We sell drum hardware to schools, beginners and rehearsal rooms, and our range has no low-priced single bass drum pedal of our own.
Please design one: a foot pedal that fixes to the drum's hoop, swings a beater against the head and returns by itself.

1. Volume is 30,000 a year. Works cost, beater included, should be at most 22 euros.
2. It fits drums of 457 to 610 mm diameter with hoops 6 to 12 mm thick. The head lies 32 to 36 mm in from the hoop's near edge. The grip is tightened by hand, with up to 1.5 Nm, and must not mark the hoop.
3. The beater strikes the head's centre: 255 mm above the floor on the smallest drum, 325 mm on the largest.
4. One beater gives a soft and a hard sound. Other beaters with rods of 6 to 6.35 mm must fit too.
5. All playing adjustments are made with fingers or a standard drum key (5.5 mm square socket).
6. On every drum, the player can set the beater's rest anywhere from 60 to 100 mm off the head.
7. With the beater held on the head, the toe is pushed back with at least 15 N on every drum, as delivered. The player can change this force.
8. A hard stroke of 300 N under the ball of the foot bends nothing for good.
9. It stays put on carpet and does not scratch hard floors.
10. Packed ready to play, it fits 360 x 180 x 340 mm and weighs at most 1.8 kg.
11. It is used indoors, with dust, sweat and damp storage. An occasional drop of oil is acceptable.

We have presses, injection moulding, machining, wire forming and assembly in house. Regular suppliers do castings, forgings, extrusions, cold heading, rubber, textiles, heat treatment, plating, painting and standard drive parts.

# The design

**From the foot to the drumhead**

The ball of the foot rests 168 mm ahead of the heel hinge and the toe joint is 268 mm ahead. A 300 N stroke therefore puts 300 × 168 / 268 = 188 N on the toe. A foot that slides right forward puts all 300 N there. I size the pins, axle and beater rod for that second case.

The head's centre is 255 to 325 mm above the floor, so the axle goes at 176 mm. The beater's height is then a matter of sliding its rod.

**Two posts or one**

A single post would be cheaper. To clear a footboard about 80 mm wide it must stand some 60 mm from the toe's pull. That gives 300 × 60 = 18,000 Nmm on an 8 mm journal, or 360 MPa.

With a bearing on each side, 125 mm apart, the moment is 300 × 125 / 4 = 9,400 Nmm. On a hexagon 9.5 mm across flats that is about 105 MPa. I take two posts, and the 180 mm width limit leaves room for a return spring outside one of them.

Posts, bearing heads, hoop lips and clamp ears become one aluminium die casting, with both bearing seats bored in line. The posts are open toward the drum, which keeps their walls near 3 mm and lets the die draw.

**Pulling the axle round**

A woven strap is the cheap way to join toe and axle, but it flexes at the same place on every stroke and frays there. I use a bought double roller chain, size 25. Two rows halve the load on each bush.

The chain's first pin is held in the cam, so the cam needs no teeth, only a smooth track between flanges. The track has a 26 mm radius, with its centre 12.3 mm off the axle. The chain's lever falls from 41 mm at rest to 36.5 mm after 35 degrees, so the beater gains speed toward the head. A concentric wheel would not do that.

The pin at the chain's lower end is small for its load. Each row pulls 150 N, 3.5 mm from the middle of its support: 150 × 3.5 / 1.19 = 440 MPa on a 2.3 mm pin. It is case-hardened steel.

**Torque that must not slip, and an angle that must**

With all the load at the toe, the cam passes 300 × 36.5 = 11 Nm to the beater holder. On a round axle, a set screw would have to hold 11,000 / 4.75 = 2.3 kN at its point. A hexagon carries the torque instead, and the screws take out play and keep the hubs from sliding.

The rocker that the spring pulls on sees at most about 2 Nm. It is clamped on the axle's round end, so the rest angle is stepless: 30 degrees back and 10 forward.

**The return spring**

One extension spring hangs beside the left post. A second on the right would add a rocker, a roller and a bolt, so I leave it out to save cost. Its 1.6 mm wire, 11 mm mean diameter and 21 coils give 79,000 × 1.6⁴ / (8 × 11³ × 21) = 2.3 N/mm, on a 22.5 mm crank. A grooved roller on the crank lets the spring's hanger stay in line. Two knurled nuts move the lower end 7 mm tighter or 8 mm slacker. The pedal is delivered with the spring fully tightened and the rest 5 degrees back, because the middle setting pushes the toe back with only about 9 N on the largest drum.

**Gripping the hoop under a moving toe**

The direct way is a screw straight down on the hoop. From the floor up, that stacks 11 mm of lip, 12 of hoop, 5 of rubber, 8 of threaded bridge, 6 of travel and 13 of wings: 55 mm. The toe's underside comes down to about 56 mm, which leaves 1 mm, too little under a moving board.

A lever puts the wing screw behind the pivot, where the board is hollow above it. At 1.5 Nm an M6 screw pushes with 1.5 / (0.2 × 0.006) = 1,250 N. The jaw then presses with 1,250 × 26 / 32 = 1,016 N. Rubber on a shoe 48 mm wide spreads this over the hoop. A light spring on the pivot opens the jaw as the screw is backed off.

**Footboard, heel and base**

The mass limit speaks for a light metal in the board. Its skin alone is about 55 cm³: 0.37 kg in zinc, 0.15 kg in aluminium. It is an aluminium die casting with a 3.5 mm skin and two long ribs, deepest under the ball of the foot. The stress there is estimated at 55 MPa.

From the heel end of the base to the hoop lips, the pedal takes 318 of the 360 mm length. The hinge only rocks a few degrees, so moulded acetal bushes replace a second pair of ball bearings and save cost.

The base is 2 mm pressed steel with raised lips for stiffness, cheaper than a cast floor. Rubber pads under it protect hard floors. Two pointed M6 spurs turn down up to 4 mm into carpet, and springs load their threads against shaking.

**The beater**

The head is ABS, moulded round a knurl and groove on the rod. One face is hard and the other carries 12 mm of felt; turning the rod half round swaps them. The holder's bore is 6.5 mm. Raised 60 mm for the largest drum, the 6 mm rod sees 11,000 / 159.5 = 69 N at 130 mm, or about 420 MPa, so it is C45 tempered to 30 HRC. Its tail ends 68 mm below the holder, so it still fills the bore when raised 60 mm. A tail 10 mm longer would touch the smallest drum's head from a rest of about 93 mm, once the rod is dropped 4 mm to strike the centre.

**What is bought**

Chain, two 608 bearings, lock nut, M5 × 10 screws, retaining clips and the M6 × 16 wing screw are standard. Small pins and screws are cold headed, which suits 30,000 a year.

**Putting it together**

The clamp and spurs go into the frame first, then the base plate. One bearing is pressed in, the axle is fed through the cam and holder, and the second bearing and the nut close it. The rocker follows with its roller and hanger. The footboard is pinned to the heel, and the heel is screwed to the plate. Then come the pads, chain, spring and beater. Last, the spring is fully tightened and the rest set 5 degrees back.

**Check against the brief**

1. Cost: not costed; parts and assembly must be priced against the 22 euros before tools are ordered. One return spring, plain hinge bushes, a pressed base and standard bought parts serve it.
2. Hoop: the jaw opens from 4 to 12.4 mm, so the range is met. On a 6 mm hoop at full torque the screw's unthreaded neck is estimated to stop only 0.3 mm short of the lever's thread; to be tested, as is marking. The lips under the hoop are painted aluminium without rubber, and need a pad if they mark it.
3. Head's centre: met in height, but missed sideways by 18 mm with the pedal centred on the hoop, as the beater swings to the left of the cam. The felt strikes at 259 mm as delivered, a little lower if the rod is dropped 4 mm, and at 326 mm with the rod raised 60. Before release the holder must take the middle of the axle and the cam the place to its right, with the toe link and the board's notch below it, in a toe widened to that side; the board's twist then has to be worked out.
4. Two sounds and other rods: met, with a felt and an ABS face, and a 6.5 mm bore for rods of up to 6.35 mm.
5. Fingers or drum key: met; the screw squares are 5.2 mm.
6. Rest distance: met, at least 53 to 111 mm on every drum, even with the rod dropped 4 mm for the smallest drum's centre. Set 30 degrees back, the rod leans 49 degrees and its tail reaches 29.5 × cos 49° + 65 × sin 49° = 68 mm ahead of the axle; the head is at least 38 + 32 = 70 mm ahead.
7. Toe force: met as delivered. The middle setting gives only about 13 N on the smallest drum and 9 N on the largest, with the effect of the board's and beater's weight already taken off. Tightening gives about 20 and 15 N. Setting the rest 15 degrees back as well gives about 25 N on the largest. I chose a light spring for beginners. It is delivered fully tightened and with the rest 5 degrees back, which gives about 15 + 10 × 5 / 15 = 18 N on the largest; beginners can slacken it.
8. Strength: to be tested. Hand sums give 55 MPa in the board, where the casting yields at about 160, 440 in the chain's lower pin against some 600 in its core, and 420 in the rod against some 700. In the axle, torsion adds 11,000 / (0.188 × 9.5³) = 68 MPa to the 105 in bending: √(105² + 3 × 68²) = 158 MPa, against some 375 for drawn bar. The beater holder is estimated at 93 MPa with 75 N on the felt. A foot right on the toe would bring it near its yield, so its section must still be worked out for that load.
9. Floor grip: to be tested. Hard floors: met as delivered, as the spurs end 41 − 37 = 4 mm above the floor and only rubber touches it.
10. Size and mass: met, at 318 × 161 × 302 mm and about 1.5 kg. It ships set for the smallest drum, because the largest setting is too tall for the limit.
11. Damp and dust: steel is plated, painted, blackened or oiled and the bearings are shielded; to be tested.

Two more trade-offs remain. From the rest as drawn the beater swings only 27 to 36 degrees, from the delivered one 32 to 41, and on the smallest drum the felt moves just 110 / 36.5 = 3.0 times as fast as the chain. There is also no stop of its own: without a drum, the board lands on the clamp just past 60 degrees. That a hard stroke then bends neither is not shown; the landing has to be calculated, or a stop added.

The change named under 3 is not yet in the model: it still has the beater to the left of the cam. The spring and rest are drawn at the middle setting, before they are set for delivery.

design.py (build123d, millimetres) builds the pieces and their assembly, and ends with product, the parts list, where each made piece names the folder of its shop programs. Its other words: bodies: what moves as one, the first standing still; joins: how the copies of a body hold; joints: a tree, each at 0 in the pose drawn; after: joints that move first; holds_by: the pair that keeps a setting, or hand, or load; loops: pins that close a linkage; followers: pushed along until they touch; springs: their two ends; order: each copy with the way it comes from, and how far; show: about six seconds of the product at work; comes_out: pulls right out; slack: loose by nature, but captive; limp: a chain's hinge; digs: goes into the ground; carries: the load of its use; yearly: how many are made in a year; spec: the ratings, loads, sizes and flows of such a product; turn: leaves its place by turning. Part 1 of 2:

FILE: design.py
"""Single bass drum pedal with a double chain. The drum stands toward +y, the axle lies along x."""
from math import acos, asin, atan2, cos, degrees, dist, radians, sin, tan

from build123d import *


UP = (Align.CENTER, Align.CENTER, Align.MIN)
DOWN = (Align.CENTER, Align.CENTER, Align.MAX)
DRAFT, CORE_DRAFT = 1.5, 3

# Base plate and pads
PAD_T, PLATE_T, BEND_R = 4, 2, 1
DECK = PAD_T + PLATE_T
PLATE_REAR, PLATE_STEP, PLATE_FRONT = -263, -39, 44
REAR_HALF, WIDE_HALF, FRONT_HALF, PLATE_TAPER = 30.5, 67, 38, 8
SIDE_LIP, SIDE_LIP_H = (76, 219), 6  # from and to, along the tapered edge
WINDOW, WINDOW_LIP_X, WINDOW_LIP_H, WINDOW_RELIEF = (-112.5, -18.5), 11.5, 8, 7
HEEL_PAD_FRONT = -200
FRAME_SCREWS = [(s * x, y) for x, y in ((56.5, -15), (36, 22)) for s in (-1, 1)]
HEEL_SCREWS = [(-15, -222), (15, -222)]
PLATE_SCREW_L, THREAD_DEPTH = 10, 9.3

# Frame
AXLE_Z = 176
POST_X, POST_W, POST_D = 58, 10, 17
HEAD_D, HEAD_IN, HEAD_OUT, HEAD_BORE = 29, 48.5, 66, 16
BEARING_D, BEARING_W, BEARING_BORE, BEARING_RACE = 22, 7, 8, 12.5  # bearing 608
SEAT_X, SEAT_D = HEAD_OUT - BEARING_W, 21.99  # seat to M7
WALL_TOP, FOOT_TOP, FOOT_REAR, FOOT_W = 33, 23, -35, 12
SPURS = [(-56.5, -29), (56.5, -29)]
LIP_TOP, LIP_IN, LIP_FRONT, HOOP_STOP = 11, 8.5, 55, 38  # takes drum hoops 6 to 12 thick and 35 to 45 wide
EAR_IN, EAR_OUT, EAR_R = 7.5, 12, 7
ANVIL_TOP, ANVIL_REAR, ANVIL_RIB, LIP_RIB, FLOOR_TOP, STOP_TOP = 11.5, -22, 17, 30, 9, 20
SPRING_X, BRACKET_Z, BRACKET_H, BRACKET_W, BRACKET_HOLE = -78.5, 37.5, 8, 13, 6.5

# Hoop clamp; the lever's sizes run from its pivot, with the jaw level on a hoop of 9
PIVOT_Y, PIVOT_Z, LEVER_HALF, PIVOT_HOLE, CLAMP_PIN_D = 12, 30, 7, 5.1, 5
JAW_REAR, JAW_FRONT, JAW_SOLE, JAW_T, JAW_WALL = 22, 42, -10, 5, 1.5
SHOE_REAR, SHOE_HALF, SHOE_T = 20, 24, 4  # the nose is widened to a solid shoe, so that the rubber bears the grip
SOLE_R, SOLE_CROWN = 40, 230  # the sole is rounded for the jaw's tilt, and crowned to lie inside hoops of 457 to 610
JAW_DIP, JAW_SHUT, JAW_OPEN = 7, 8.5, 6.5  # degrees off level: as it stands, at a gap of 4, and at a gap of 12.4
TAIL_Y, TAIL_TOP, TAIL_H, WING_SCREW_L, WING_TIP_D = -26, -6.5, 8.5, 16, 4.4
WING_RUNOUT, TAIL_RELIEF_D, TAIL_RELIEF = 3, 6.6, 2.5  # the tail is counterbored for the unthreaded neck of a DIN 316 screw
JAW_WIRE, JAW_COIL_R, JAW_COIL_PITCH, JAW_COILS, JAW_PRELOAD = 0.8, 3.3, 0.9, 5, 40  # the spring that opens the jaw, and the degrees that it is wound up
ROOF_LEG, FLOOR_LEG, JAW_LEG_SPREAD = 17.4, 23.5, 48
CLIP, TOE_CLIP, CLIP_PLAY = (4, 9, 0.7), (3.2, 7, 0.6), 0.3  # E-clips DIN 6799: groove, outside, thickness

# Heel and footboard; the board's sizes run from its hinge
HINGE_Y, HINGE_Z, HINGE_HOLE, HINGE_PIN_D = -208.5, 14.5, 5, 4.9
HEEL_FRONT, TONGUE_HALF, BUSH_D, BUSH_L, BUSH_FLANGE, BUSH_FLANGE_D = -215.5, 18, 7.5, 6, 2, 10
BOARD_TOP, BOARD_UNDER, TOE_UNDER, BOARD_WALL, TREAD_DEPTH = 4.5, 4.5, 9.5, 3.5, 1
RIB_X, RIB_W, RIB_UNDER, CROSS_RIBS = 17.5, 3, 9.3, (65, 115, 165)
BOARD_L, LUG_R, HEEL_HALF, TOE_HALF, TREAD_Y = 272, 4.6, 33.5, 17.5, 168
NOTCH_HALF, NOTCH_Y = 10.25, 258
TOE_PIN, TOE_PIN_D, TOE_PIN_HOLE = (268, -4.3), 4, 4.1
STUD_RINGS = [(8.3, 8), (16.6, 16), (24.8, 16)]
TREAD_SLOTS = [(-53, -51.5, 11.5), (-44.5, -41.5, 16.5), (-36.5, -29.5, 21.5), (37.5, 25.5, 26.5), (45.5, 40, 21.5), (54, 52.5, 14)]  # middle, ends, half span

# Axle and what it carries, in its own plane: x forward, y along the beater rod
LEAN, STROKE, BACKSWING = 19, 60, 30
HEX_AF, HEX_HOLE, JOURNAL_D, HEX_GAP = 9.5, 9.6, 7.97, 0.6  # the hexagon ends short of the left bearing; the rocker takes up the end play
AXLE_LEFT, AXLE_RIGHT, RELIEF_W, RELIEF_D = -78, 74.5, 1.5, 4.6
CAM_W, CAM_CENTRE, CAM_R, CAM_REAR, CAM_TOP = 18, (11, -5.5), 26, -11.5, 27.5  # the cam is slid along the axle until the chain hangs straight over the toe
TRACK_W, FLANGE_H, FLANGE_START, CAM_LIP = 14.8, 2.5, 17, 0.9
FORK_SLOT, FORK_REACH = 4.9, 3.2  # the fork that holds the chain's first links
HOLDER_X, HOLDER_W, HUB_R, HOLDER_REAR, HOLDER_TOP, HOLDER_BOTTOM = -18, 13, 11.5, 15, 30, 7
ROD_X, ROD_D, ROD_HOLE, ROD_SCREW_Y = 27, 6, 6.5, 22  # takes beater rods of 6 to 6.35
ROD_END, BEATER_Y = -61, 99.5
ROD_IN_HEAD, KNURL_D, ROD_GROOVE_D, ROD_GROOVE_W = 16, 6.1, 5, 3  # the head is moulded round a knurl and a groove
BEATER_W, BEATER_L, BEATER_R, FELT_D, FELT_T, FELT_SEAT = 39.5, 32, 17, 32.4, 12, 8
COLLAR_W, COLLAR_L, COLLAR_Y = 16, 10, -21.5
BEATER_WALL, SLEEVE_W, BACKING_T = 3.5, 11, 2
KEY_L, KEY_SQUARE, KEY_HEAD = 11, 5.2, (3.5, 11)  # square for a drum key of 5.5
ROCKER_W, ROCKER_ARM, ROCKER_TOP, CRANK, CRANK_LEAN = 11, 5, 13, 22.5, 4

# Roller chain 25-2, its anchor and its toe link
PITCH, ROW, LINK_H, LINK_T, INNER_W, CHAIN_PIN_D, CHAIN_PIN_HOLE = 6.35, 6.4, 5.9, 0.75, 4.7, 2.3, 2.35
FAST_LINKS, WRAPPED_LINKS, LINKS, FIRST_PIN_ANGLE = 3, 12, 21, 85
ANCHOR_W, ANCHOR_T, ANCHOR_R = 20.7, 1.2, 0.8
ANCHOR_REAR, ANCHOR_FRONT, ANCHOR_H, ANCHOR_SCREW_X, ANCHOR_HOLE, ANCHOR_THREAD = -10.5, 17.5, 7.5, 0.5, 5.3, 11.2
TOE_LINK_W, TOE_LINK_T, TOE_LINK_R = 15.4, 2, 1  # its cheeks lie where the chain's outer plates would
TOE_LINK_PITCH, TOE_LINK_BACK, TOE_LINK_END, TOE_LINK_TOP = 7, 5.7, 4.3, 3.3

# Return spring and spurs
ROLLER_D, ROLLER_L, GROOVE_D, ROLLER_PIN_D, ROLLER_TAIL_D, ROLLER_TAIL_HOLE = 15.5, 6.2, 9.5, 5.9, 3.9, 4
HANGER_WIRE, HANGER_R, EYE_R, EYE_DROP, HANGER_LEG = 2.2, 5.9, 3.2, 17.5, 16
HANGER_SLANT, EYE_ANGLE = degrees(asin((HANGER_R - EYE_R) / EYE_DROP)), 280
SPRING_D, SPRING_WIRE, SPRING_COILS, SPRING_FREE = 12.6, 1.6, 21, 56
SPUR_COILS, SPUR_FREE = 6, 25
BOLT_EYE_Z, BOLT_L, BOLT_FLAT, BOLT_HOLE = 70, 50, 3.8, 3
NUT_D, NUT_H, NUT_RIBS, RIB_DEPTH = 14, 7, 32, 0.5
SPUR_L, SPUR_Z, SPUR_HEAD_D, SPUR_HEAD_H, SPUR_SPRING_D, SPUR_WIRE = 37, 41, 11.5, 5, 10, 0.8


def polar(centre, r, angle):
    return centre[0] + r * cos(radians(angle)), centre[1] + r * sin(radians(angle))


def heading(a, b):
    return degrees(atan2(b[1] - a[1], b[0] - a[0]))


def turned(point, angle, to=(0, 0)):
    return polar(to, dist(point, (0, 0)), heading((0, 0), point) + angle)


def symmetric(half):
    """All corners of an outline, from those right of the y axis."""
    return half + [(-x, *rest) for x, *rest in reversed(half) if x]


def outline(corners):
    """A face from corners (x, y) or (x, y, radius)."""
    with BuildSketch(mode=Mode.PRIVATE) as sketch:
        Polygon(*[c[:2] for c in corners], align=None)
        for x, y, *radius in corners:
            if radius:
                fillet(sketch.vertices().sort_by_distance((x, y, 0))[0], radius[0])
    return sketch.sketch


def softened(sketch, r):
    """The sketch with its outer corners rounded."""
    return Sketch([g for f in sketch.faces() for g in offset(offset(f, -r, mode=Mode.PRIVATE), r, mode=Mode.PRIVATE).faces()])


def prism(sketch, height, angle=0, plane=Plane.XY, r=0):
    """The sketch extruded from the plane, up or down, its sides drawn in by the angle and its far edge rounded to r."""
    solids = []
    for face in sketch.faces():
        solid = Solid.extrude(face, (0, 0, height))
        if angle:
            sides = [f for f in solid.faces() if abs(f.normal_at().Z) < 0.01]
            solid = solid.draft(sides, Plane.XY, angle if height > 0 else -angle)
        if r:
            solid = solid.fillet(r, solid.faces().sort_by(Axis.Z)[-1 if height > 0 else 0].edges())
        solids.append(plane * solid)
    return Part(solids)


def revolved(profile):
    with BuildPart(mode=Mode.PRIVATE) as body:
        with BuildSketch(Plane.XZ):
            Polygon(*profile, align=None)
        revolve()
    return body.part


def drill(at, along, d, depth, point=None):
    """Cuts a hole; a blind one of that tap drill's size goes on to its point."""
    tip = [(point / 2, depth), (point / 2, depth + 1.2), (0, depth + 1.2 + 0.3 * point)] if point else [(0, depth)]
    add(Plane(at, z_dir=along) * revolved([(0, 0), (d / 2, 0), (d / 2, depth), *tip]), mode=Mode.SUBTRACT)


def side(x, y=0, z=0, angle=0):
    """A place in the side view: the piece's x runs forward, its y up and its z along the axle."""
    return Pos(x, y, z) * Rot(angle, 0, 0) * Plane.YZ.location


# The chain lies on the cam and hangs straight to the toe, which sets the footboard's slope
PIN_CIRCLE = CAM_R + LINK_H / 2
LINK_ANGLE = 2 * degrees(asin(PITCH / 2 / PIN_CIRCLE))
ANCHOR_PIN = polar(CAM_CENTRE, PIN_CIRCLE, FIRST_PIN_ANGLE)


def taut(swing):
    """The chain's pins, the toe pin and the board's slope when the axle has swung so far."""
    hinge, reach = (HINGE_Y, HINGE_Z), dist(TOE_PIN, (0, 0))
    pins = [turned(polar(CAM_CENTRE, PIN_CIRCLE, FIRST_PIN_ANGLE - i * LINK_ANGLE), LEAN - swing, (0, AXLE_Z)) for i in range(WRAPPED_LINKS + 1)]
    while True:
        free, span = (LINKS + 1 - len(pins)) * PITCH + TOE_LINK_PITCH, dist(hinge, pins[-1])
        slope = heading(hinge, pins[-1]) - degrees(acos((reach**2 + span**2 - free**2) / (2 * reach * span)))
        toe = polar(hinge, reach, slope)
        way = heading(pins[-1], toe)
        if (way - heading(pins[-2], pins[-1])) % 360 > 180:
            return pins + [polar(pins[-1], i * PITCH, way) for i in range(1, LINKS + 2 - len(pins))], toe, slope - heading((0, 0), TOE_PIN)
        pins.pop()


def taper_point(along, out=0):
    """A point by the plate's right tapered edge."""
    return turned((out, along), -PLATE_TAPER, (REAR_HALF, PLATE_REAR))


def plate_corners(lip):
    """The flat plate's outline, with so much left on for each side lip."""
    start, end = SIDE_LIP
    root, relief = -PLATE_T - BEND_R, -2 * PLATE_T - BEND_R
    step = (PLATE_STEP - PLATE_REAR) / cos(radians(PLATE_TAPER))
    edge = [(start - 3, 0), (start - 3, relief, 1), (start, relief, 1), (start, root + lip), (end, root + lip), (end, relief, 1), (end + 3, relief, 1), (end + 3, 0), (step, 0)]
    return symmetric([(REAR_HALF, PLATE_REAR, 13), *[(*taper_point(a, o), *r) for a, o, *r in edge], (WIDE_HALF, PLATE_STEP, 2), (WIDE_HALF, 0, 3), (FRONT_HALF, PLATE_FRONT, 5)])


def window_corners(lip):
    rear, front = WINDOW
    root = WINDOW_LIP_X + PLATE_T + BEND_R
    return symmetric([(root + 2, rear, 2.5), (root + 2, rear + WINDOW_RELIEF, 2), (root - lip, rear + WINDOW_RELIEF), (root - lip, front - WINDOW_RELIEF), (root + 2, front - WINDOW_RELIEF, 2), (root + 2, front, 2.5)])


def lip_section(height, t, r):
    """A lip bent up from a sheet that ends at x = 0."""
    return outline([(-1, 0), (r + t, 0, r + t), (r + t, height), (r, height), (r, t, r), (-1, t)])


PLATE_HOLES = [(p, 5.8) for p in FRAME_SCREWS + HEEL_SCREWS] + [(p, 7.5) for p in SPURS]


def make_base_plate():
    with BuildPart() as plate:
        with BuildSketch():
            add(outline(plate_corners(0)))
            add(outline(window_corners(0)), mode=Mode.SUBTRACT)
            for at, d in PLATE_HOLES:
                with Locations(at):
                    Circle(d / 2, mode=Mode.SUBTRACT)
        extrude(amount=PLATE_T)
        with BuildPart(mode=Mode.PRIVATE) as lips:
            with BuildSketch(Plane(Pos(taper_point(SIDE_LIP[1], -PLATE_T - BEND_R)) * Rot(0, 0, -PLATE_TAPER) * Plane.XZ.location)):
                add(lip_section(SIDE_LIP_H, PLATE_T, BEND_R))
            extrude(amount=SIDE_LIP[1] - SIDE_LIP[0])
            with BuildSketch(Plane((-WINDOW_LIP_X - PLATE_T - BEND_R, WINDOW[1] - WINDOW_RELIEF, 0), (1, 0, 0), (0, -1, 0))):
                add(lip_section(WINDOW_LIP_H, PLATE_T, BEND_R))
            extrude(amount=WINDOW[1] - WINDOW[0] - 2 * WINDOW_RELIEF)
            mirror(about=Plane.YZ)
        add(lips.part)
    return plate.part


FRONT_PAD = symmetric([(WIDE_HALF - 5, -7, 3), (WIDE_HALF - 5, 0, 3), (FRONT_HALF - 2, PLATE_FRONT - 4, 4)])
HEEL_PAD = symmetric([(REAR_HALF - 1, PLATE_REAR + 1, 12), (*taper_point(HEEL_PAD_FRONT - PLATE_REAR, -1), 2)])
PAD_HOLE = 11


def pad(corners, holes):
    with BuildPart() as rubber:
        with BuildSketch():
            add(outline(corners))
            with Locations(holes):
                Circle(PAD_HOLE / 2, mode=Mode.SUBTRACT)
        extrude(amount=PAD_T)
    return rubber.part


def make_front_pad():
    return pad(FRONT_PAD, FRAME_SCREWS[2:])


def make_heel_pad():
    return pad(HEEL_PAD, HEEL_SCREWS)


def frame_cores():
    # What the slides leave hollow: the two bearing seats, and pockets and screw holes in the underside
    with BuildPart(mode=Mode.PRIVATE) as under:
        with BuildSketch(mode=Mode.PRIVATE) as pockets:
            with Locations([(x, 9) for x, _ in FRAME_SCREWS[2:]]):
                SlotOverall(13, 6, rotation=90)
            with Locations([(x, HOOP_STOP - 6) for x, _ in FRAME_SCREWS[2:]]):
                SlotOverall(7, 6, rotation=90)
            with Locations([(x, y) for x, _ in SPURS for y in (-21.7, -8.5)]):
                SlotOverall(7, 3.6)
        add(prism(pockets.sketch, 11, CORE_DRAFT, Plane.XY.offset(DECK), 0.8))
        with Locations([(x, y, DECK) for x, y in FRAME_SCREWS + SPURS]):
            Cone(2, 1.45, THREAD_DEPTH + 1, align=UP)
    r, floor, through = BEARING_D / 2 - 0.3, BEARING_W - 0.3, HEAD_OUT - HEAD_IN + 1
    seat = revolved([(0, -1), (r + 1, -1), (r + 0.9, 0.1), (r, 1), (r - 0.3, floor), (HEAD_BORE / 2 + 0.5, floor), (HEAD_BORE / 2, through), (0, through)])
    return [under.part, *[Plane((s * HEAD_OUT, 0, AXLE_Z), z_dir=(-s, 0, 0)) * seat for s in (-1, 1)]]


def make_frame(machined=True):
    """Parts at y = 0; a slide forms the underside and one each bearing seat."""

    def block(corners, rear, front):
        for reach in filter(None, (rear, front)):
            add(prism(outline(corners), -reach, 1, Plane.XZ, 0.8))

    post_in, post_out, low = POST_X - POST_W / 2, POST_X + POST_W / 2, DECK - 2
    foot_in, stop_x = SPURS[1][0] - FOOT_W / 2, FRAME_SCREWS[3][0]
    with BuildPart() as frame:
        with BuildSketch(Plane.XY.offset(low)):  # post
            add(outline([(post_in, 0), (post_in + 0.3, -POST_D / 2, 3), (post_out - 0.3, -POST_D / 2, 3), (post_out, 0), (post_out - 0.3, POST_D / 2, 2), (post_in + 0.3, POST_D / 2, 2)]))
        extrude(amount=AXLE_Z - low - HEAD_BORE / 2 - 1)
        with BuildPart() as head:
            with Locations(side(HEAD_IN, 0, AXLE_Z)):
                Cylinder(HEAD_D / 2, HEAD_OUT - HEAD_IN, align=UP)
            fillet(head.edges().filter_by(GeomType.CIRCLE), 1.5)
            with BuildSketch(Plane.XY.offset(AXLE_Z)):
                Polygon((HEAD_IN - 0.02, 0), (HEAD_IN + 0.4, -20), (HEAD_OUT - 0.4, -20), (HEAD_OUT + 0.02, 0), (HEAD_OUT - 0.4, 20), (HEAD_IN + 0.4, 20), align=None)
            extrude(amount=20, both=True, mode=Mode.INTERSECT)
            with BuildSketch(Plane.XZ.offset(HEAD_D / 2 - 2)):  # oval pad
                with Locations((POST_X - 0.5, AXLE_Z)):
                    SlotOverall(12.5, 8.5)
            extrude(amount=3, taper=10)
        block([(foot_in, low), (post_out - 0.5, low), (post_out - 0.5, FOOT_TOP, 2), (foot_in, FOOT_TOP, 2)], FOOT_REAR, 0)  # foot
        block([(EAR_IN + 1, low), (post_in + 2, low), (post_in + 2, WALL_TOP + 9), (42, WALL_TOP, 4), (EAR_IN + 1, WALL_TOP)], -2.5, 1.5)  # cross wall
        with BuildPart():  # ear
            block([(EAR_IN, low), (EAR_OUT, low), (EAR_OUT, PIVOT_Z + EAR_R, 1.3), (EAR_IN, PIVOT_Z + EAR_R, 1.3)], 0, PIVOT_Y + EAR_R)
            with BuildSketch(Plane.YZ):
                add(outline([(-1, 0), (PIVOT_Y + EAR_R + 0.5, 0), (PIVOT_Y + EAR_R + 0.5, PIVOT_Z + EAR_R + 0.5, EAR_R + 1), (-1, PIVOT_Z + EAR_R + 0.5)]))
            extrude(amount=EAR_OUT + 1, mode=Mode.INTERSECT)
        for top, rear, front in ((ANVIL_RIB, ANVIL_REAR, 0), (FOOT_TOP + 0.5, 0, LIP_RIB)):  # ribs to anvil and lip
            block([(EAR_IN, low), (EAR_OUT + 0.5, low), (EAR_OUT + 0.5, top, 1.3), (EAR_IN, top, 1.3)], rear, front)
        block([(stop_x - 6, low), (stop_x + 6, low), (stop_x + 6, STOP_TOP, 2), (stop_x - 6, STOP_TOP, 2)], 0, HOOP_STOP)  # hoop stop
        block([(LIP_IN, low), (stop_x - 4, low), (stop_x - 4, LIP_TOP + 0.8, 2), (LIP_IN, LIP_TOP + 0.8, 2)], 0, LIP_FRONT)  # hoop lip
        with BuildSketch(mode=Mode.PRIVATE) as channel:  # the post is open toward the drum
            with Locations((POST_X, 84)):
                SlotOverall(148, 5, rotation=90)
        add(prism(channel.sketch, POST_D - 3.5, 2, Plane.XZ.offset(-POST_D / 2), 1), mode=Mode.SUBTRACT)
        mirror(about=Plane.YZ)
        for top, rear, front in ((FLOOR_TOP, 0, PLATE_FRONT), (ANVIL_TOP + 0.3, ANVIL_REAR + 1, PIVOT_Y)):  # floor, and anvil for the wing screw
            block(symmetric([(EAR_IN + 3.5, low), (EAR_IN + 3.5, top)]), rear, front)
        with BuildPart():  # spring bracket
            end, half = SPRING_X - BRACKET_W / 2, BRACKET_W / 2
            add(prism(outline([(1.5 - post_out, -half), (1.5 - post_out, half), (end, half, 6), (end, -half, 6)]), BRACKET_H, plane=Plane.XY.offset(BRACKET_Z)))
            with BuildSketch(Plane.YZ):
                add(outline(symmetric([(0, BRACKET_Z), (8, BRACKET_Z + 0.1), (8, BRACKET_Z + BRACKET_H - 0.1), (0, BRACKET_Z + BRACKET_H)])))
            extrude(amount=end - 1, mode=Mode.INTERSECT)
        split(bisect_by=Plane.XY.offset(DECK))
        for core in frame_cores():
            add(core, mode=Mode.SUBTRACT)
        if machined:
            for s in (-1, 1):
                drill((s * (HEAD_OUT + 1), 0, AXLE_Z), (-s, 0, 0), SEAT_D, BEARING_W + 1)
            for x, y in FRAME_SCREWS:
                drill((x, y, DECK), (0, 0, 1), 5, THREAD_DEPTH, 4.2)
            for x, y in SPURS:
                drill((x, y, DECK), (0, 0, 1), 6, FOOT_TOP - DECK)
            drill((-EAR_OUT, PIVOT_Y, PIVOT_Z), (1, 0, 0), PIVOT_HOLE, 2 * EAR_OUT)
            drill((SPRING_X, 0, BRACKET_Z), (0, 0, 1), BRACKET_HOLE, BRACKET_H)
    return frame.part

def lever_core():
    # The lever is hollow underneath as far as the shoe
    roof = outline([(-11, -20), (-11, -6, 2), (-4, 3.7, 5), (8, 6.8, 10), (36, -2.4), (36, -20)])
    half = LEVER_HALF - 3
    with BuildPart(mode=Mode.PRIVATE) as core:
        add(prism(outline([(-10, -half, 2), (SHOE_REAR, -half, 2), (SHOE_REAR, half, 2), (-10, half, 2)]), -26, 2, Plane.XZ.offset(17)))
        add(prism(roof, 2 * LEVER_HALF, plane=Plane.XY.offset(-LEVER_HALF)), mode=Mode.INTERSECT)
    return core.part

def lever_body():
    # About its pivot, in the side view
    tail, under, nose, sole = TAIL_Y - 6, TAIL_TOP - TAIL_H, JAW_FRONT - JAW_WALL, JAW_SOLE + JAW_T
    view = outline([(tail, under, 2), (2, under, 8), (17, sole, 8), (nose, sole, 1.5), (nose, -0.7, 1.5),
                    (8, 10, 14), (-6, 7, 8), (-16, TAIL_TOP, 4), (tail, TAIL_TOP, 2)])
    shoe = outline([(SHOE_REAR, sole, 1.5), (nose, sole, 1.5), (nose, sole + SHOE_T, 1.5), (SHOE_REAR, sole + SHOE_T, 1.5)])
    return Part() + [prism(shape, s * half, 1, r=0.8) for shape, half in ((view, LEVER_HALF), (shoe, SHOE_HALF)) for s in (-1, 1)]


def make_clamp_lever(machined=True):
    with BuildPart() as lever:
        add(lever_body())
        add(lever_core(), mode=Mode.SUBTRACT)
        if machined:
            drill((0, 0, -LEVER_HALF), (0, 0, 1), PIVOT_HOLE, 2 * LEVER_HALF)
            drill((TAIL_Y, TAIL_TOP, 0), (0, -1, 0), 6, TAIL_H)
            drill((TAIL_Y, TAIL_TOP, 0), (0, -1, 0), TAIL_RELIEF_D, TAIL_RELIEF)
    return lever.part


JAW_WRAP = 360 * JAW_COILS + 180 - JAW_LEG_SPREAD
JAW_COIL_HALF = JAW_COIL_PITCH * JAW_WRAP / 720
ROOF_TIP, FLOOR_TIP = (ROOF_LEG, JAW_COIL_R, -JAW_COIL_HALF), (*turned((FLOOR_LEG, -JAW_COIL_R), -JAW_LEG_SPREAD), JAW_COIL_HALF)


def make_jaw_spring():
    """Sits on the clamp pin in the lever's hollow: one leg lifts the lever's roof, the other stands on the frame's floor."""
    half = JAW_WIRE / 2 + 0.02
    with BuildPart() as spring:
        with BuildSketch():  # the coils are drawn as a plain ring
            Circle(JAW_COIL_R + half)
            Circle(JAW_COIL_R - half, mode=Mode.SUBTRACT)
        extrude(amount=JAW_COIL_HALF + half, both=True)
        for tip, length, angle in ((ROOF_TIP, ROOF_LEG, 0), (FLOOR_TIP, FLOOR_LEG, -JAW_LEG_SPREAD)):
            with BuildSketch(Plane(tip, z_dir=turned((-1, 0), angle))):
                Circle(JAW_WIRE / 2)
            extrude(amount=length)
    return spring.part


def make_jaw_pad():
    """A cap of 80 Shore A rubber on the lever's nose and shoe; its sole spreads the grip over the hoop."""
    low, shoulder = JAW_SOLE - 1, JAW_SOLE + JAW_T + SHOE_T + JAW_WALL
    with BuildPart() as pad:
        for half, front, rear in ((LEVER_HALF, 0.4, 7), (SHOE_HALF, shoulder, shoulder)):
            view = outline([(JAW_REAR, low), (JAW_FRONT, low), (JAW_FRONT, front, 2), (JAW_REAR, rear)])
            with BuildPart() as cap:
                add(prism(view, 2 * (half + JAW_WALL), plane=Plane.XY.offset(-half - JAW_WALL)))
                fillet([e for e in cap.edges().filter_by(Plane.XY) if e.center().X > JAW_REAR + 0.01], 1)
        with BuildSketch() as sole:
            with Locations(((JAW_REAR + JAW_FRONT) / 2, JAW_SOLE + SOLE_R)):
                Circle(SOLE_R)
                Rectangle(JAW_FRONT - JAW_REAR, 2 * SOLE_R + 1, mode=Mode.INTERSECT)
            fillet(sole.vertices().group_by(Axis.Y)[0], 1.5)
        revolve(axis=Axis((0, JAW_SOLE + SOLE_CROWN, 0), (1, 0, 0)), mode=Mode.INTERSECT)
        add(lever_body(), mode=Mode.SUBTRACT)
    return pad.part


def make_heel(machined=True):
    plan = outline(symmetric([(REAR_HALF - 1.5, PLATE_REAR + 1, 12), (34.5, HEEL_FRONT, 2.5), (TONGUE_HALF, HEEL_FRONT, 1), (TONGUE_HALF, HINGE_Y + 6, 2.5)]))

    def crown(drop):
        with BuildSketch() as view:
            with BuildLine():
                arc = ThreePointArc((-265, 5 - drop), (-235, 12 - drop), (-200, 15.3 - drop))
                Polyline(arc @ 1, (-200, 0), (-265, 0), arc @ 0)
            make_face()
        add(prism(view.sketch, 80, plane=Plane.YZ.offset(-40)), mode=Mode.INTERSECT)

    with BuildPart() as heel:
        add(prism(plan, 16, DRAFT))
        crown(0)
        fillet(max(heel.faces().filter_by(GeomType.CYLINDER), key=lambda f: f.area).edges(), 1.8)
        with BuildPart(mode=Mode.SUBTRACT) as core:  # hollow back
            x, y = HEEL_SCREWS[1]
            hollow = [(REAR_HALF - 4, PLATE_REAR + 3.5, 9.5), (31.5, HEEL_FRONT - 2.5, 2), (x + 5.5, HEEL_FRONT - 2.5, 2), (x + 5.5, y - 5.5, 5), (x - 5.5, y - 5.5, 5),
                      (x - 5.5, HEEL_FRONT, 2), (TONGUE_HALF - BUSH_L, HEEL_FRONT + 2, 2), (TONGUE_HALF - BUSH_L, HINGE_Y + 3.5, 2)]
            add(prism(outline(symmetric(hollow)), 13, CORE_DRAFT))
            crown(2.5)
            fillet(max(core.faces().filter_by(GeomType.CYLINDER), key=lambda f: f.area).edges(), 0.8)
        with Locations(HEEL_SCREWS):
            Cone(2, 1.45, THREAD_DEPTH + 1, align=UP, mode=Mode.SUBTRACT)
        if machined:
            drill((-TONGUE_HALF, HINGE_Y, HINGE_Z - DECK), (1, 0, 0), BUSH_D, 2 * TONGUE_HALF)
            for x, y in HEEL_SCREWS:
                drill((x, y, 0), (0, 0, 1), 5, THREAD_DEPTH, 4.2)
    return heel.part


def tread():
    """The sunk pattern, about the middle of the studs."""
    with BuildSketch(mode=Mode.PRIVATE) as pattern:
        border = outline(symmetric([(0, -62.5, 60), (16, -60, 12), (33.5, -24, 110), (37, 33, 80), (17, 62.5, 9), (0, 64, 90)]))
        add(offset(border, 0.8, mode=Mode.PRIVATE))
        add(offset(border, -0.8, mode=Mode.PRIVATE), mode=Mode.SUBTRACT)
        Circle(29.7)
        Circle(1.6, mode=Mode.SUBTRACT)
        for r, count in STUD_RINGS:
            with PolarLocations(r, count):
                Circle(1.6, mode=Mode.SUBTRACT)
        for middle, ends, half in TREAD_SLOTS:
            SlotArc(Edge.make_three_point_arc((-half, ends), (0, middle), (half, ends)), 4.3)
        with Locations((0, -76.5)):
            Ellipse(19.5, 10.8)
        with BuildLine():  # the vee
            Spline((0, -146), (12, -138), (18, -120), (28, -80), (33, -45), tangents=((1, 0), (0.1, 1)))
            ThreePointArc((33, -45), (31.5, -43.3), (29.6, -44.6))
            Spline((29.6, -44.6), (24, -80), (16.5, -100), (8, -117), (0, -121.5), tangents=((-0.1, -1), (-1, 0)))
            mirror(about=Plane.YZ)
        make_face()
    return pattern.sketch


def make_footboard(machined=True):
    edge = [(HEEL_HALF, -6), (HEEL_HALF, 28, 50), (26.5, 56, 80), (38.5, 118, 400), (41.8, 200, 72), (TOE_HALF, 235, 45), (TOE_HALF, BOARD_L + 1)]
    fork = TONGUE_HALF + BUSH_FLANGE + 0.3

    def plan(notch):
        return outline(symmetric([(fork, 10, 0.8), (fork, -6), *edge, (notch, BOARD_L + 1), (notch, NOTCH_Y, 0.8)]))

    with BuildPart() as board:
        add(prism(plan(NOTCH_HALF), BOARD_TOP, DRAFT))
        chamfer(board.faces().sort_by(Axis.Z)[-1].edges(), 0.5)
        add(prism(plan(TOE_LINK_W / 2 + 0.3), -TOE_UNDER, DRAFT))  # the notch's lower half guides the toe link
        with BuildSketch(Plane.YZ):
            add(outline([(-LUG_R, 0), (0.15 - LUG_R, -BOARD_UNDER, 4), (212, -BOARD_UNDER, 30), (232, -TOE_UNDER, 30), (BOARD_L - 0.3, -TOE_UNDER, 3), (BOARD_L, 0),
                         (BOARD_L - 1.5, BOARD_TOP, 1.5), (0.15 - LUG_R, BOARD_TOP, 3)]))
        extrude(amount=50, both=True, mode=Mode.INTERSECT)
        with BuildPart():  # the ribs are deepest under the ball of the foot
            add(prism(outline(symmetric([(RIB_X + RIB_W, 20), (RIB_X + RIB_W, 225)])), -TOE_UNDER, DRAFT))
            with BuildSketch(Plane.YZ):
                add(outline([(25, -1), (25, -4), (95, -RIB_UNDER, 200), (180, -RIB_UNDER, 60), (222, -5), (222, -1)]))
            extrude(amount=50, both=True, mode=Mode.INTERSECT)
        with BuildSketch(mode=Mode.PRIVATE) as cells:  # ribbed underside
            add(offset(outline(symmetric(edge)), -BOARD_WALL, mode=Mode.PRIVATE))
            with Locations((0, (10 + NOTCH_Y) / 2)):
                Rectangle(100, NOTCH_Y - 10 - 2 * BOARD_WALL, mode=Mode.INTERSECT)
            with Locations((-RIB_X, 120), (RIB_X, 120)):
                Rectangle(RIB_W, 250, mode=Mode.SUBTRACT)
            with Locations([(0, y) for y in CROSS_RIBS]):
                Rectangle(100, RIB_W, mode=Mode.SUBTRACT)
        add(prism(softened(cells.sketch, 1.5), TOE_UNDER + BOARD_TOP - BOARD_WALL, CORE_DRAFT, Plane.XY.offset(-TOE_UNDER), 0.8), mode=Mode.SUBTRACT)
        extrude(Pos(0, TREAD_Y, BOARD_TOP) * tread(), TREAD_DEPTH, dir=(0, 0, -1), mode=Mode.SUBTRACT)
        if machined:
            drill((-HEEL_HALF, 0, 0), (1, 0, 0), HINGE_HOLE, 2 * HEEL_HALF)
            drill((-TOE_HALF, *TOE_PIN), (1, 0, 0), TOE_PIN_HOLE, 2 * TOE_HALF)
    return board.part


def hub_hole(machined, width):
    """Cored round from both sides, then broached to the axle's hexagon."""
    for turn in (0, 180):
        Cone(HEX_AF / 2 - 0.6, HEX_AF / 2 - 0.2, width / 2, rotation=(turn, 0, 0), align=UP, mode=Mode.SUBTRACT)
    if machined:
        with BuildSketch() as hexagon:
            RegularPolygon(HEX_HOLE / 2, 6, major_radius=False, rotation=30)
        add(prism(hexagon.sketch, width, plane=Plane.XY.offset(-width / 2)), mode=Mode.SUBTRACT)


def anchor_core():
    return Plane((ANCHOR_SCREW_X, CAM_TOP, 0), z_dir=(0, -1, 0)) * Cone(1.9, 1.4, ANCHOR_THREAD, align=UP, mode=Mode.PRIVATE)


FORK_REAR, FORK_FRONT = ANCHOR_PIN[0] - FORK_REACH, ANCHOR_PIN[0] + FORK_REACH


def chain_track():
    """The chain's groove between the flanges, and a slot of the fork for each of its first two links."""
    half, floor = TRACK_W / 2, ANCHOR_PIN[1] - FORK_REACH - 0.5
    with BuildPart(mode=Mode.PRIVATE) as track:
        with Locations(CAM_CENTRE):
            add(revolved([(CAM_R, -half), (CAM_R + 3, -half - 0.3), (70, -half - 0.3), (70, half + 0.3), (CAM_R + 3, half + 0.3), (CAM_R, half)]))
        with Locations((FORK_FRONT, 0)):
            Box(60, 2 * CAM_TOP + 8, CAM_W, align=(Align.MIN, Align.CENTER, Align.CENTER), mode=Mode.INTERSECT)
        with BuildSketch(mode=Mode.PRIVATE) as slots:
            with Locations((floor, -ROW / 2), (floor, ROW / 2)):
                Rectangle(CAM_TOP + 3 - floor, FORK_SLOT, align=(Align.MIN, Align.CENTER))
        add(prism(slots.sketch, 10, -1, Plane.YZ.offset(FORK_REAR)))
    return track.part


def make_cam(machined=True):
    """An eccentric track: its lever shortens through the stroke, which speeds the beater up."""
    rim, web = 4, 3
    with BuildPart() as cam:
        with BuildSketch(mode=Mode.PRIVATE) as view:
            with Locations(CAM_CENTRE):
                Circle(CAM_R + FLANGE_H)
            add(outline([(-20, FLANGE_START + 2), (45, FLANGE_START - 1), (45, 40), (-20, 40)]), mode=Mode.SUBTRACT)
            with Locations(CAM_CENTRE):
                Circle(CAM_R + CAM_LIP)
            add(outline([(CAM_REAR, 0), (FORK_FRONT - 0.1, 0), (FORK_FRONT - 0.1, CAM_TOP - 0.8), (FORK_REAR - 2, CAM_TOP, 15), (CAM_REAR, CAM_TOP)]))
            add(outline([(CAM_REAR, -6, 5), (28, -32), (45, -32), (45, 40), (CAM_REAR, 40)]), mode=Mode.INTERSECT)
        add([prism(softened(view.sketch, 1.2), s * CAM_W / 2, 1, r=ANCHOR_R) for s in (-1, 1)])
        add(chain_track(), mode=Mode.SUBTRACT)
        with BuildSketch(mode=Mode.PRIVATE) as pockets:
            with Locations(CAM_CENTRE):
                Circle(CAM_R - rim)
            add(outline([(CAM_REAR + 3.5, 3), (3, -11), (26, -26), (45, -26), (45, 30), (6, 30), (6, 13.5), (CAM_REAR + 3.5, 13.5)]), mode=Mode.INTERSECT)
            Circle(8.5, mode=Mode.SUBTRACT)
            for angle in (42, 0):
                Rectangle(40, 2.4, rotation=angle, align=(Align.MIN, Align.CENTER), mode=Mode.SUBTRACT)
        for s in (-1, 1):
            add(prism(softened(pockets.sketch, 1.2), -s * (CAM_W - web) / 2, CORE_DRAFT, Plane.XY.offset(s * CAM_W / 2), 0.6), mode=Mode.SUBTRACT)
        corner = outline([(CAM_REAR + 2.7, 16, 1.5), (ANCHOR_SCREW_X - 4.5, 16, 1.5), (ANCHOR_SCREW_X - 4.5, CAM_TOP - 3, 1.5), (CAM_REAR + 2.7, CAM_TOP - 3, 1.5)])
        add(prism(corner, CAM_W - web, 2, Plane.XY.offset(-CAM_W / 2), 0.6), mode=Mode.SUBTRACT)  # cored from the left
        add(anchor_core(), mode=Mode.SUBTRACT)
        hub_hole(machined, CAM_W)
        if machined:
            drill((CAM_REAR, 0, 0), (1, 0, 0), 5, -CAM_REAR)
            drill((ANCHOR_SCREW_X, CAM_TOP, 0), (0, -1, 0), 5, ANCHOR_THREAD, 4.2)
            drill((*ANCHOR_PIN, -CAM_W / 2), (0, 0, 1), CHAIN_PIN_HOLE, CAM_W)
    return cam.part


def rod_core():
    return Plane((ROD_X, HOLDER_TOP, 0), z_dir=(0, -1, 0)) * Cone(3, 2.2, HOLDER_TOP - HOLDER_BOTTOM, align=UP, mode=Mode.PRIVATE)


def make_beater_holder(machined=True):
    front = ROD_X + HOLDER_W / 2
    with BuildPart() as holder:
        with BuildSketch(mode=Mode.PRIVATE) as shape:
            Circle(HUB_R)
            add(outline([(0, 0), (0, -HUB_R), (8, -HUB_R, 10), (20, HOLDER_BOTTOM, 5), (front, HOLDER_BOTTOM), (front, HOLDER_TOP), (HOLDER_REAR, HOLDER_TOP, 1), (HOLDER_REAR, HUB_R, 6), (0, HUB_R)]))
        add([prism(shape.sketch, s * HOLDER_W / 2, 1, r=0.8) for s in (-1, 1)])
        with BuildSketch(Plane.XZ):
            add(outline([(-20, -HOLDER_W / 2), (front - 0.2, -HOLDER_W / 2, 5), (front - 0.05, 0), (front - 0.2, HOLDER_W / 2, 5), (-20, HOLDER_W / 2)]))
        extrude(amount=40, both=True, mode=Mode.INTERSECT)
        hollow = outline([(8.5, -6, 1.5), (20.5, 11, 1.5), (20.5, 17, 1.3), (17, 17, 1.3), (16, 8.5, 3), (8.5, 8, 1.5)])
        add(prism(hollow, HOLDER_W - 3, CORE_DRAFT, Plane.XY.offset(-HOLDER_W / 2), 0.6), mode=Mode.SUBTRACT)  # cored from the left
        hub_hole(machined, HOLDER_W)
        add(rod_core(), mode=Mode.SUBTRACT)
        if machined:
            drill((ROD_X, HOLDER_TOP, 0), (0, -1, 0), ROD_HOLE, HOLDER_TOP - HOLDER_BOTTOM)
            drill((-HUB_R, 0, 0), (1, 0, 0), 5, HUB_R)
            drill((HOLDER_REAR, ROD_SCREW_Y, 0), (1, 0, 0), 5, ROD_X - HOLDER_REAR)
    return holder.part


def make_rocker(machined=True):
    """z = 0 is its face toward the post."""
    with BuildPart() as rocker:
        with BuildSketch():
            add(outline([(-9.3, -2, 9), (-6.3, -CRANK - 6, 6), (6.3, -CRANK - 6, 6), (9.3, -2, 9), (6, ROCKER_TOP, 1.5), (-6, ROCKER_TOP, 1.5)]))
        extrude(amount=-ROCKER_W, taper=DRAFT)
        with BuildSketch(Plane.YZ):
            add(outline([(-8.5, -ROCKER_W - 1), (-9.5, -ROCKER_ARM, 1.5), (-40, -ROCKER_ARM), (-40, -ROCKER_W - 1)]))
        extrude(amount=12, both=True, mode=Mode.SUBTRACT)
        Cylinder(BEARING_RACE / 2 - 0.5, 1, align=UP)  # bears on the inner ring alone
        with Locations((0, 0, 1)):
            Cone(3.7, 3.3, ROCKER_W + 1, align=DOWN, mode=Mode.SUBTRACT)
        if machined:
            drill((0, 0, 1), (0, 0, -1), BEARING_BORE, ROCKER_W + 1)
            drill((0, ROCKER_TOP, -ROCKER_W / 2), (0, -1, 0), 5, ROCKER_TOP)
            drill((0, -CRANK, 0), (0, 0, -1), ROLLER_TAIL_HOLE, ROCKER_ARM)
    return rocker.part


def make_axle():
    left, r = -SEAT_X + HEX_GAP, JOURNAL_D / 2
    with BuildPart() as axle:
        with BuildSketch(Plane.XY.offset(left)):
            RegularPolygon(HEX_AF / 2, 6, major_radius=False)
        extrude(amount=SEAT_X - left)
        add(revolved([(0, AXLE_LEFT), (r - 0.5, AXLE_LEFT), (r, AXLE_LEFT + 0.5), (r, HEAD_OUT - RELIEF_W - 0.4), (r - 0.4, HEAD_OUT - RELIEF_W), (RELIEF_D / 2, HEAD_OUT - RELIEF_W),
                      (RELIEF_D / 2, HEAD_OUT), (3, HEAD_OUT), (3, AXLE_RIGHT - 0.8), (2.2, AXLE_RIGHT), (0, AXLE_RIGHT)]))
    return axle.part


ROD_L = BEATER_Y + ROD_IN_HEAD - ROD_END
ROD_KNURL = BEATER_Y - BEATER_W / 2 - ROD_END + 1
ROD = [(0, 0), (ROD_D / 2 - 0.5, 0), (ROD_D / 2, 0.5), (ROD_D / 2, ROD_KNURL - 1), (KNURL_D / 2, ROD_KNURL), (KNURL_D / 2, ROD_L - 0.5), (ROD_D / 2 - 0.5, ROD_L), (0, ROD_L)]


ROD_GROOVE = BEATER_Y - ROD_END - ROD_GROOVE_W / 2
ROD_IN_MOULD = Pos(0, ROD_END - BEATER_Y) * Rot(-90, 0, 0)


def make_beater_rod():
    with BuildPart() as rod:
        add(revolved(ROD))
        with Locations((0, 0, ROD_GROOVE)):
            add(tube(2 * ROD_D, ROD_GROOVE_D, ROD_GROOVE_W), mode=Mode.SUBTRACT)
    return rod.part


def sleeve_core():
    # Hollows the sleeve between the rod and the hard face, from below
    with BuildSketch(mode=Mode.PRIVATE) as slot:
        with Locations((0, -8.8)):
            RectangleRounded(SLEEVE_W - 4.5, 7, 1.5)
    return prism(slot.sketch, -BEATER_W + 3, 1, Plane.XZ.offset(-COLLAR_Y))


def make_beater_head():
    """A barrel along z with the hard face at -z; the rod comes in along +y."""
    half, ribs_top = BEATER_L / 2, FELT_SEAT - BACKING_T
    with BuildPart() as head:
        for z, less in ((-half, 3.5), (0, 0), (half, 2)):
            with BuildSketch(Plane.XY.offset(z)):
                RectangleRounded(BEATER_W - less, BEATER_W - less, BEATER_R - less / 2)
        loft()
        fillet(head.faces().sort_by(Axis.Z)[0].edges(), 4)
        fillet(head.faces().sort_by(Axis.Z)[-1].edges(), 1.5)
        collar = outline(symmetric([(COLLAR_W / 2, COLLAR_Y, 1), (COLLAR_W / 2, 0)]))
        add([prism(collar, s * COLLAR_L / 2, 1) for s in (-1, 1)])
        with BuildSketch(Plane.XY.offset(ribs_top)):  # recess for the felt
            RectangleRounded(FELT_D + 0.1, FELT_D + 0.1, BEATER_R - BEATER_WALL)
        extrude(amount=half - ribs_top, taper=-1, mode=Mode.SUBTRACT)
        with BuildSketch(mode=Mode.PRIVATE) as cells:  # hollow, with a sleeve round the rod and ribs under the felt's backing
            RectangleRounded(FELT_D - 0.5, FELT_D - 0.5, BEATER_R - BEATER_WALL)
            Rectangle(SLEEVE_W, BEATER_W, mode=Mode.SUBTRACT)
            with Locations((0, -5), (0, 5)):
                Rectangle(BEATER_W, 2, mode=Mode.SUBTRACT)
        add(prism(softened(cells.sketch, 1.5), BEATER_WALL - half - ribs_top, 0.75, Plane.XY.offset(ribs_top), 0.8), mode=Mode.SUBTRACT)
        add([sleeve_core(), ROD_IN_MOULD * make_beater_rod()], mode=Mode.SUBTRACT)
    return head.part


FELT = symmetric([(FELT_D / 2, s * FELT_D / 2, BEATER_R - BEATER_WALL) for s in (-1, 1)])


def make_felt():
    with BuildPart() as felt:
        extrude(outline(FELT), FELT_T, dir=(0, 0, 1))
    return felt.part


def make_felt_backing():
    # Closes the head and beds the felt's whole back
    with BuildPart() as backing:
        extrude(outline(FELT), BACKING_T, dir=(0, 0, 1))
    return backing.part


def channel(width, t, r, rear, front, height):
    """A strip bent to a U: its back lies on z = 0 and runs along y."""
    half = width / 2
    with BuildSketch(Plane.XZ.offset(-rear), mode=Mode.PRIVATE) as section:
        add(outline(symmetric([(half, 0, r + t), (half, height), (half - t, height), (half - t, t, r)])))
    return extrude(section.sketch, front - rear, dir=(0, 1, 0), mode=Mode.PRIVATE)


ANCHOR = ANCHOR_W, ANCHOR_T, ANCHOR_R, ANCHOR_REAR, ANCHOR_FRONT, ANCHOR_H

TOE_LINK = TOE_LINK_W, TOE_LINK_T, TOE_LINK_R, -TOE_LINK_END, TOE_LINK_PITCH + TOE_LINK_TOP, TOE_LINK_BACK + TOE_LINK_END


def make_chain_anchor():
    """A cap over the cam's fork: its flanks shut the chain pin in."""
    with BuildPart() as anchor:
        add(channel(*ANCHOR))
        fillet(anchor.edges().filter_by(Axis.X).group_by(Axis.Z)[-1], 1)
        drill((0, ANCHOR_SCREW_X, 0), (0, 0, 1), ANCHOR_HOLE, ANCHOR_T)
    return anchor.part

def make_toe_link():
    with BuildPart() as link:
        add(channel(*TOE_LINK))
        fillet(link.edges().filter_by(Axis.X).group_by(Axis.Z)[-1], 3.5)
        drill((-TOE_LINK_W / 2, 0, TOE_LINK_BACK), (1, 0, 0), TOE_PIN_HOLE, TOE_LINK_W)
        drill((-TOE_LINK_W / 2, TOE_LINK_PITCH, TOE_LINK_BACK), (1, 0, 0), CHAIN_PIN_HOLE, TOE_LINK_W)
    return link.part


CHAIN_PIN_L = CAM_W - 0.4
CHAIN_PIN = [(0, -CHAIN_PIN_L / 2), (CHAIN_PIN_D / 2 - 0.25, -CHAIN_PIN_L / 2), (CHAIN_PIN_D / 2, 0.4 - CHAIN_PIN_L / 2)]
CHAIN_PIN += [(r, -z) for r, z in reversed(CHAIN_PIN)]


def make_chain_pin():
    return revolved(CHAIN_PIN)


def make_hanger():
    with BuildPart() as hanger:
        with BuildLine() as path:
            leg = Line((HANGER_R, -HANGER_LEG), (HANGER_R, 0))
            bow = CenterArc((0, 0), HANGER_R, 0, 180 + HANGER_SLANT)
            eye = CenterArc((0, -EYE_DROP), EYE_R, 180 + HANGER_SLANT, EYE_ANGLE)
            Line(bow @ 1, eye @ 0)
        with BuildSketch(Plane(leg @ 0, z_dir=leg % 0)):
            Circle(HANGER_WIRE / 2)
        sweep(path=path.wire())
    return hanger.part


def make_roller_half():
    # Two of these, face to face, make the grooved roller and close round the hanger
    return revolved([(3.05, 0), (GROOVE_D / 2, 0), (GROOVE_D / 2, 0.8), (GROOVE_D / 2 + 0.6, 1.3), (ROLLER_D / 2, 1.9), (ROLLER_D / 2, 3.4), (ROLLER_D / 2 - 0.8, 4.2),
                     (6.1, 4.3), (5.7, 4.5), (5.4, 4.9), (5.2, ROLLER_L), (3.05, ROLLER_L)])


BUSH = [(2.6, -BUSH_L), (BUSH_D / 2 - 0.3, -BUSH_L), (BUSH_D / 2 + 0.04, 0.6 - BUSH_L), (BUSH_D / 2 + 0.04, 0), (BUSH_FLANGE_D / 2, 0), (BUSH_FLANGE_D / 2, BUSH_FLANGE), (2.6, BUSH_FLANGE)]


def make_hinge_bush():
    return revolved(BUSH)


def dome(d, h, z=0, way=1):
    """The profile of a low round head, from its rim to the axis."""
    return [(d / 2, z), *[(d / 2 * cos(radians(a)), z + way * (0.5 + (h - 0.5) * sin(radians(a)))) for a in range(0, 90, 18)], (0, z + way * h)]


def rivet(shank, head, tail=None):
    """A pin with its head on z = 0 and its shank toward -z, as (radius, z) from the tip."""
    start = list(reversed(dome(*tail, shank[0][1], -1))) if tail else [(0, shank[0][1])]
    return start + shank + dome(*head)


HINGE_SHANK, HINGE_HEAD, HINGE_TAIL = [(HINGE_PIN_D / 2, -2 * HEEL_HALF), (HINGE_PIN_D / 2, 0)], (8, 2), (7.5, 1.8)
ROLLER_ROOM = 2 * ROLLER_L + 0.6
ROLLER_SHANK = [(ROLLER_TAIL_D / 2, -ROLLER_ROOM - ROCKER_ARM), (ROLLER_TAIL_D / 2, -ROLLER_ROOM), (ROLLER_PIN_D / 2, -ROLLER_ROOM), (ROLLER_PIN_D / 2, 0)]
ROLLER_HEAD, ROLLER_TAIL = (9.5, 1.8), (6, 1.6)
CLAMP_PIN = CLAMP_PIN_D, 2 * EAR_OUT, HINGE_HEAD, CLIP  # shank, grip, head, clip
PIN_AT_TOE = TOE_PIN_D, 2 * TOE_HALF, (7, 1.8), TOE_CLIP
LINK_SHANK, LINK_HEAD, LINK_TAIL = [(CHAIN_PIN_D / 2, -TOE_LINK_W), (CHAIN_PIN_D / 2, 0)], (4, 1), (3.6, 0.9)
CUP_POINT = [(0, 0.7 - KEY_L), (1.2, -KEY_L), (1.4, -KEY_L), (2.2, 0.8 - KEY_L), (2.5, 0.8 - KEY_L)]  # bites into the axle and the rod
KEY_SCREW = [*CUP_POINT, (2.5, 0), (4.5, 0), (4.5, 1), (3.3, KEY_HEAD[0]), (3.3, KEY_HEAD[1] - 0.7), (2.6, KEY_HEAD[1]), (0, KEY_HEAD[1])]
SPUR = [(0, -SPUR_L), (0.4, -SPUR_L), (2.68, 4 - SPUR_L), (3, 4 - SPUR_L), (3, 0), (SPUR_HEAD_D / 2, 0), (SPUR_HEAD_D / 2, SPUR_HEAD_H - 0.6), (SPUR_HEAD_D / 2 - 0.6, SPUR_HEAD_H), (0, SPUR_HEAD_H)]
BOLT_NECK = -9
TENSION_BOLT = [(0, -BOLT_L), (2.5, -BOLT_L), (3, 0.5 - BOLT_L), (3, BOLT_NECK - 1), (2.68, BOLT_NECK - 1), (2.68, BOLT_NECK), (3.5, BOLT_NECK + 6), (3.5, 2), (2.2, 3.6), (0, 3.6)]


def make_hinge_pin():
    return revolved(rivet(HINGE_SHANK, HINGE_HEAD, HINGE_TAIL))


def make_roller_pin():
    return revolved(rivet(ROLLER_SHANK, ROLLER_HEAD, ROLLER_TAIL))


def clevis(d, grip, head, clip):
    """A clevis pin's profile, and where its groove begins and ends."""
    groove = -grip - CLIP_PLAY - clip[2] - 0.05
    tip = groove - d / 2
    return rivet([(d / 2 - 0.3, tip), (d / 2, tip + 0.3), (d / 2, 0)], head), groove, -grip - CLIP_PLAY


def clevis_pin(d, grip, head, clip):
    profile, start, end = clevis(d, grip, head, clip)
    with BuildPart() as pin:
        add(revolved(profile))
        with Locations((0, 0, start)):
            add(tube(2 * d, clip[0], end - start), mode=Mode.SUBTRACT)
    return pin.part


def make_clamp_pin():
    return clevis_pin(*CLAMP_PIN)


def make_toe_pin():
    return clevis_pin(*PIN_AT_TOE)


def make_link_pin():
    return revolved(rivet(LINK_SHANK, LINK_HEAD, LINK_TAIL))


def flats(w, h, start, end):
    """Trims a round head to w x h."""
    with BuildSketch() as scrap:
        Circle(10)
        Rectangle(w, h, mode=Mode.SUBTRACT)
    add(prism(scrap.sketch, end - start, plane=Plane.XY.offset(start)), mode=Mode.SUBTRACT)


def make_key_screw():
    with BuildPart() as screw:
        add(revolved(KEY_SCREW))
        flats(KEY_SQUARE, KEY_SQUARE, *KEY_HEAD)
    return screw.part


def make_tension_bolt():
    """The eye's middle is the origin."""
    with BuildPart() as bolt:
        add(revolved(TENSION_BOLT))
        flats(BOLT_FLAT, 10, BOLT_NECK, TENSION_BOLT[-1][1])
        drill((-BOLT_FLAT / 2, 0, 0), (1, 0, 0), BOLT_HOLE, BOLT_FLAT)
    return bolt.part


def make_spur():
    # The knurl that is rolled on its head is drawn plain
    return revolved(SPUR)


def make_tension_nut(machined=True):
    with BuildPart() as nut:
        ribs = outline([polar((0, 0), NUT_D / 2 - RIB_DEPTH * (i % 2), i * 180 / NUT_RIBS) for i in range(2 * NUT_RIBS)])
        add([prism(ribs, s * NUT_H / 2, 1, Plane.XY.offset(NUT_H / 2)) for s in (-1, 1)])
        Cone(2.35, 2.1, NUT_H, align=UP, mode=Mode.SUBTRACT)
        if machined:
            drill((0, 0, 0), (0, 0, 1), 6, NUT_H)
    return nut.part


def tube(outer, inner, length):
    return revolved([(inner / 2, 0), (outer / 2, 0), (outer / 2, length), (inner / 2, length)])


ROLLER_AT = polar((0, AXLE_Z), CRANK, -90 - CRANK_LEAN)
SPRING_LOW = (0, BOLT_EYE_Z + (BOLT_HOLE - SPRING_WIRE) / 2 - 0.42)
SPRING_WAY = heading(SPRING_LOW, ROLLER_AT)
SPRING_L = dist(SPRING_LOW, ROLLER_AT) - EYE_DROP - EYE_R + (HANGER_WIRE + SPRING_WIRE) / 2 + 0.03
SPUR_SEAT = FOOT_TOP + (SPURS[0][1] + SPUR_SPRING_D / 2) * tan(radians(1))


def make_return_spring():
    return tube(SPRING_D, SPRING_D - 2 * SPRING_WIRE, SPRING_L)


def make_spur_spring():
    return tube(SPUR_SPRING_D, SPUR_SPRING_D - 2 * SPUR_WIRE, SPUR_Z - SPUR_SEAT)
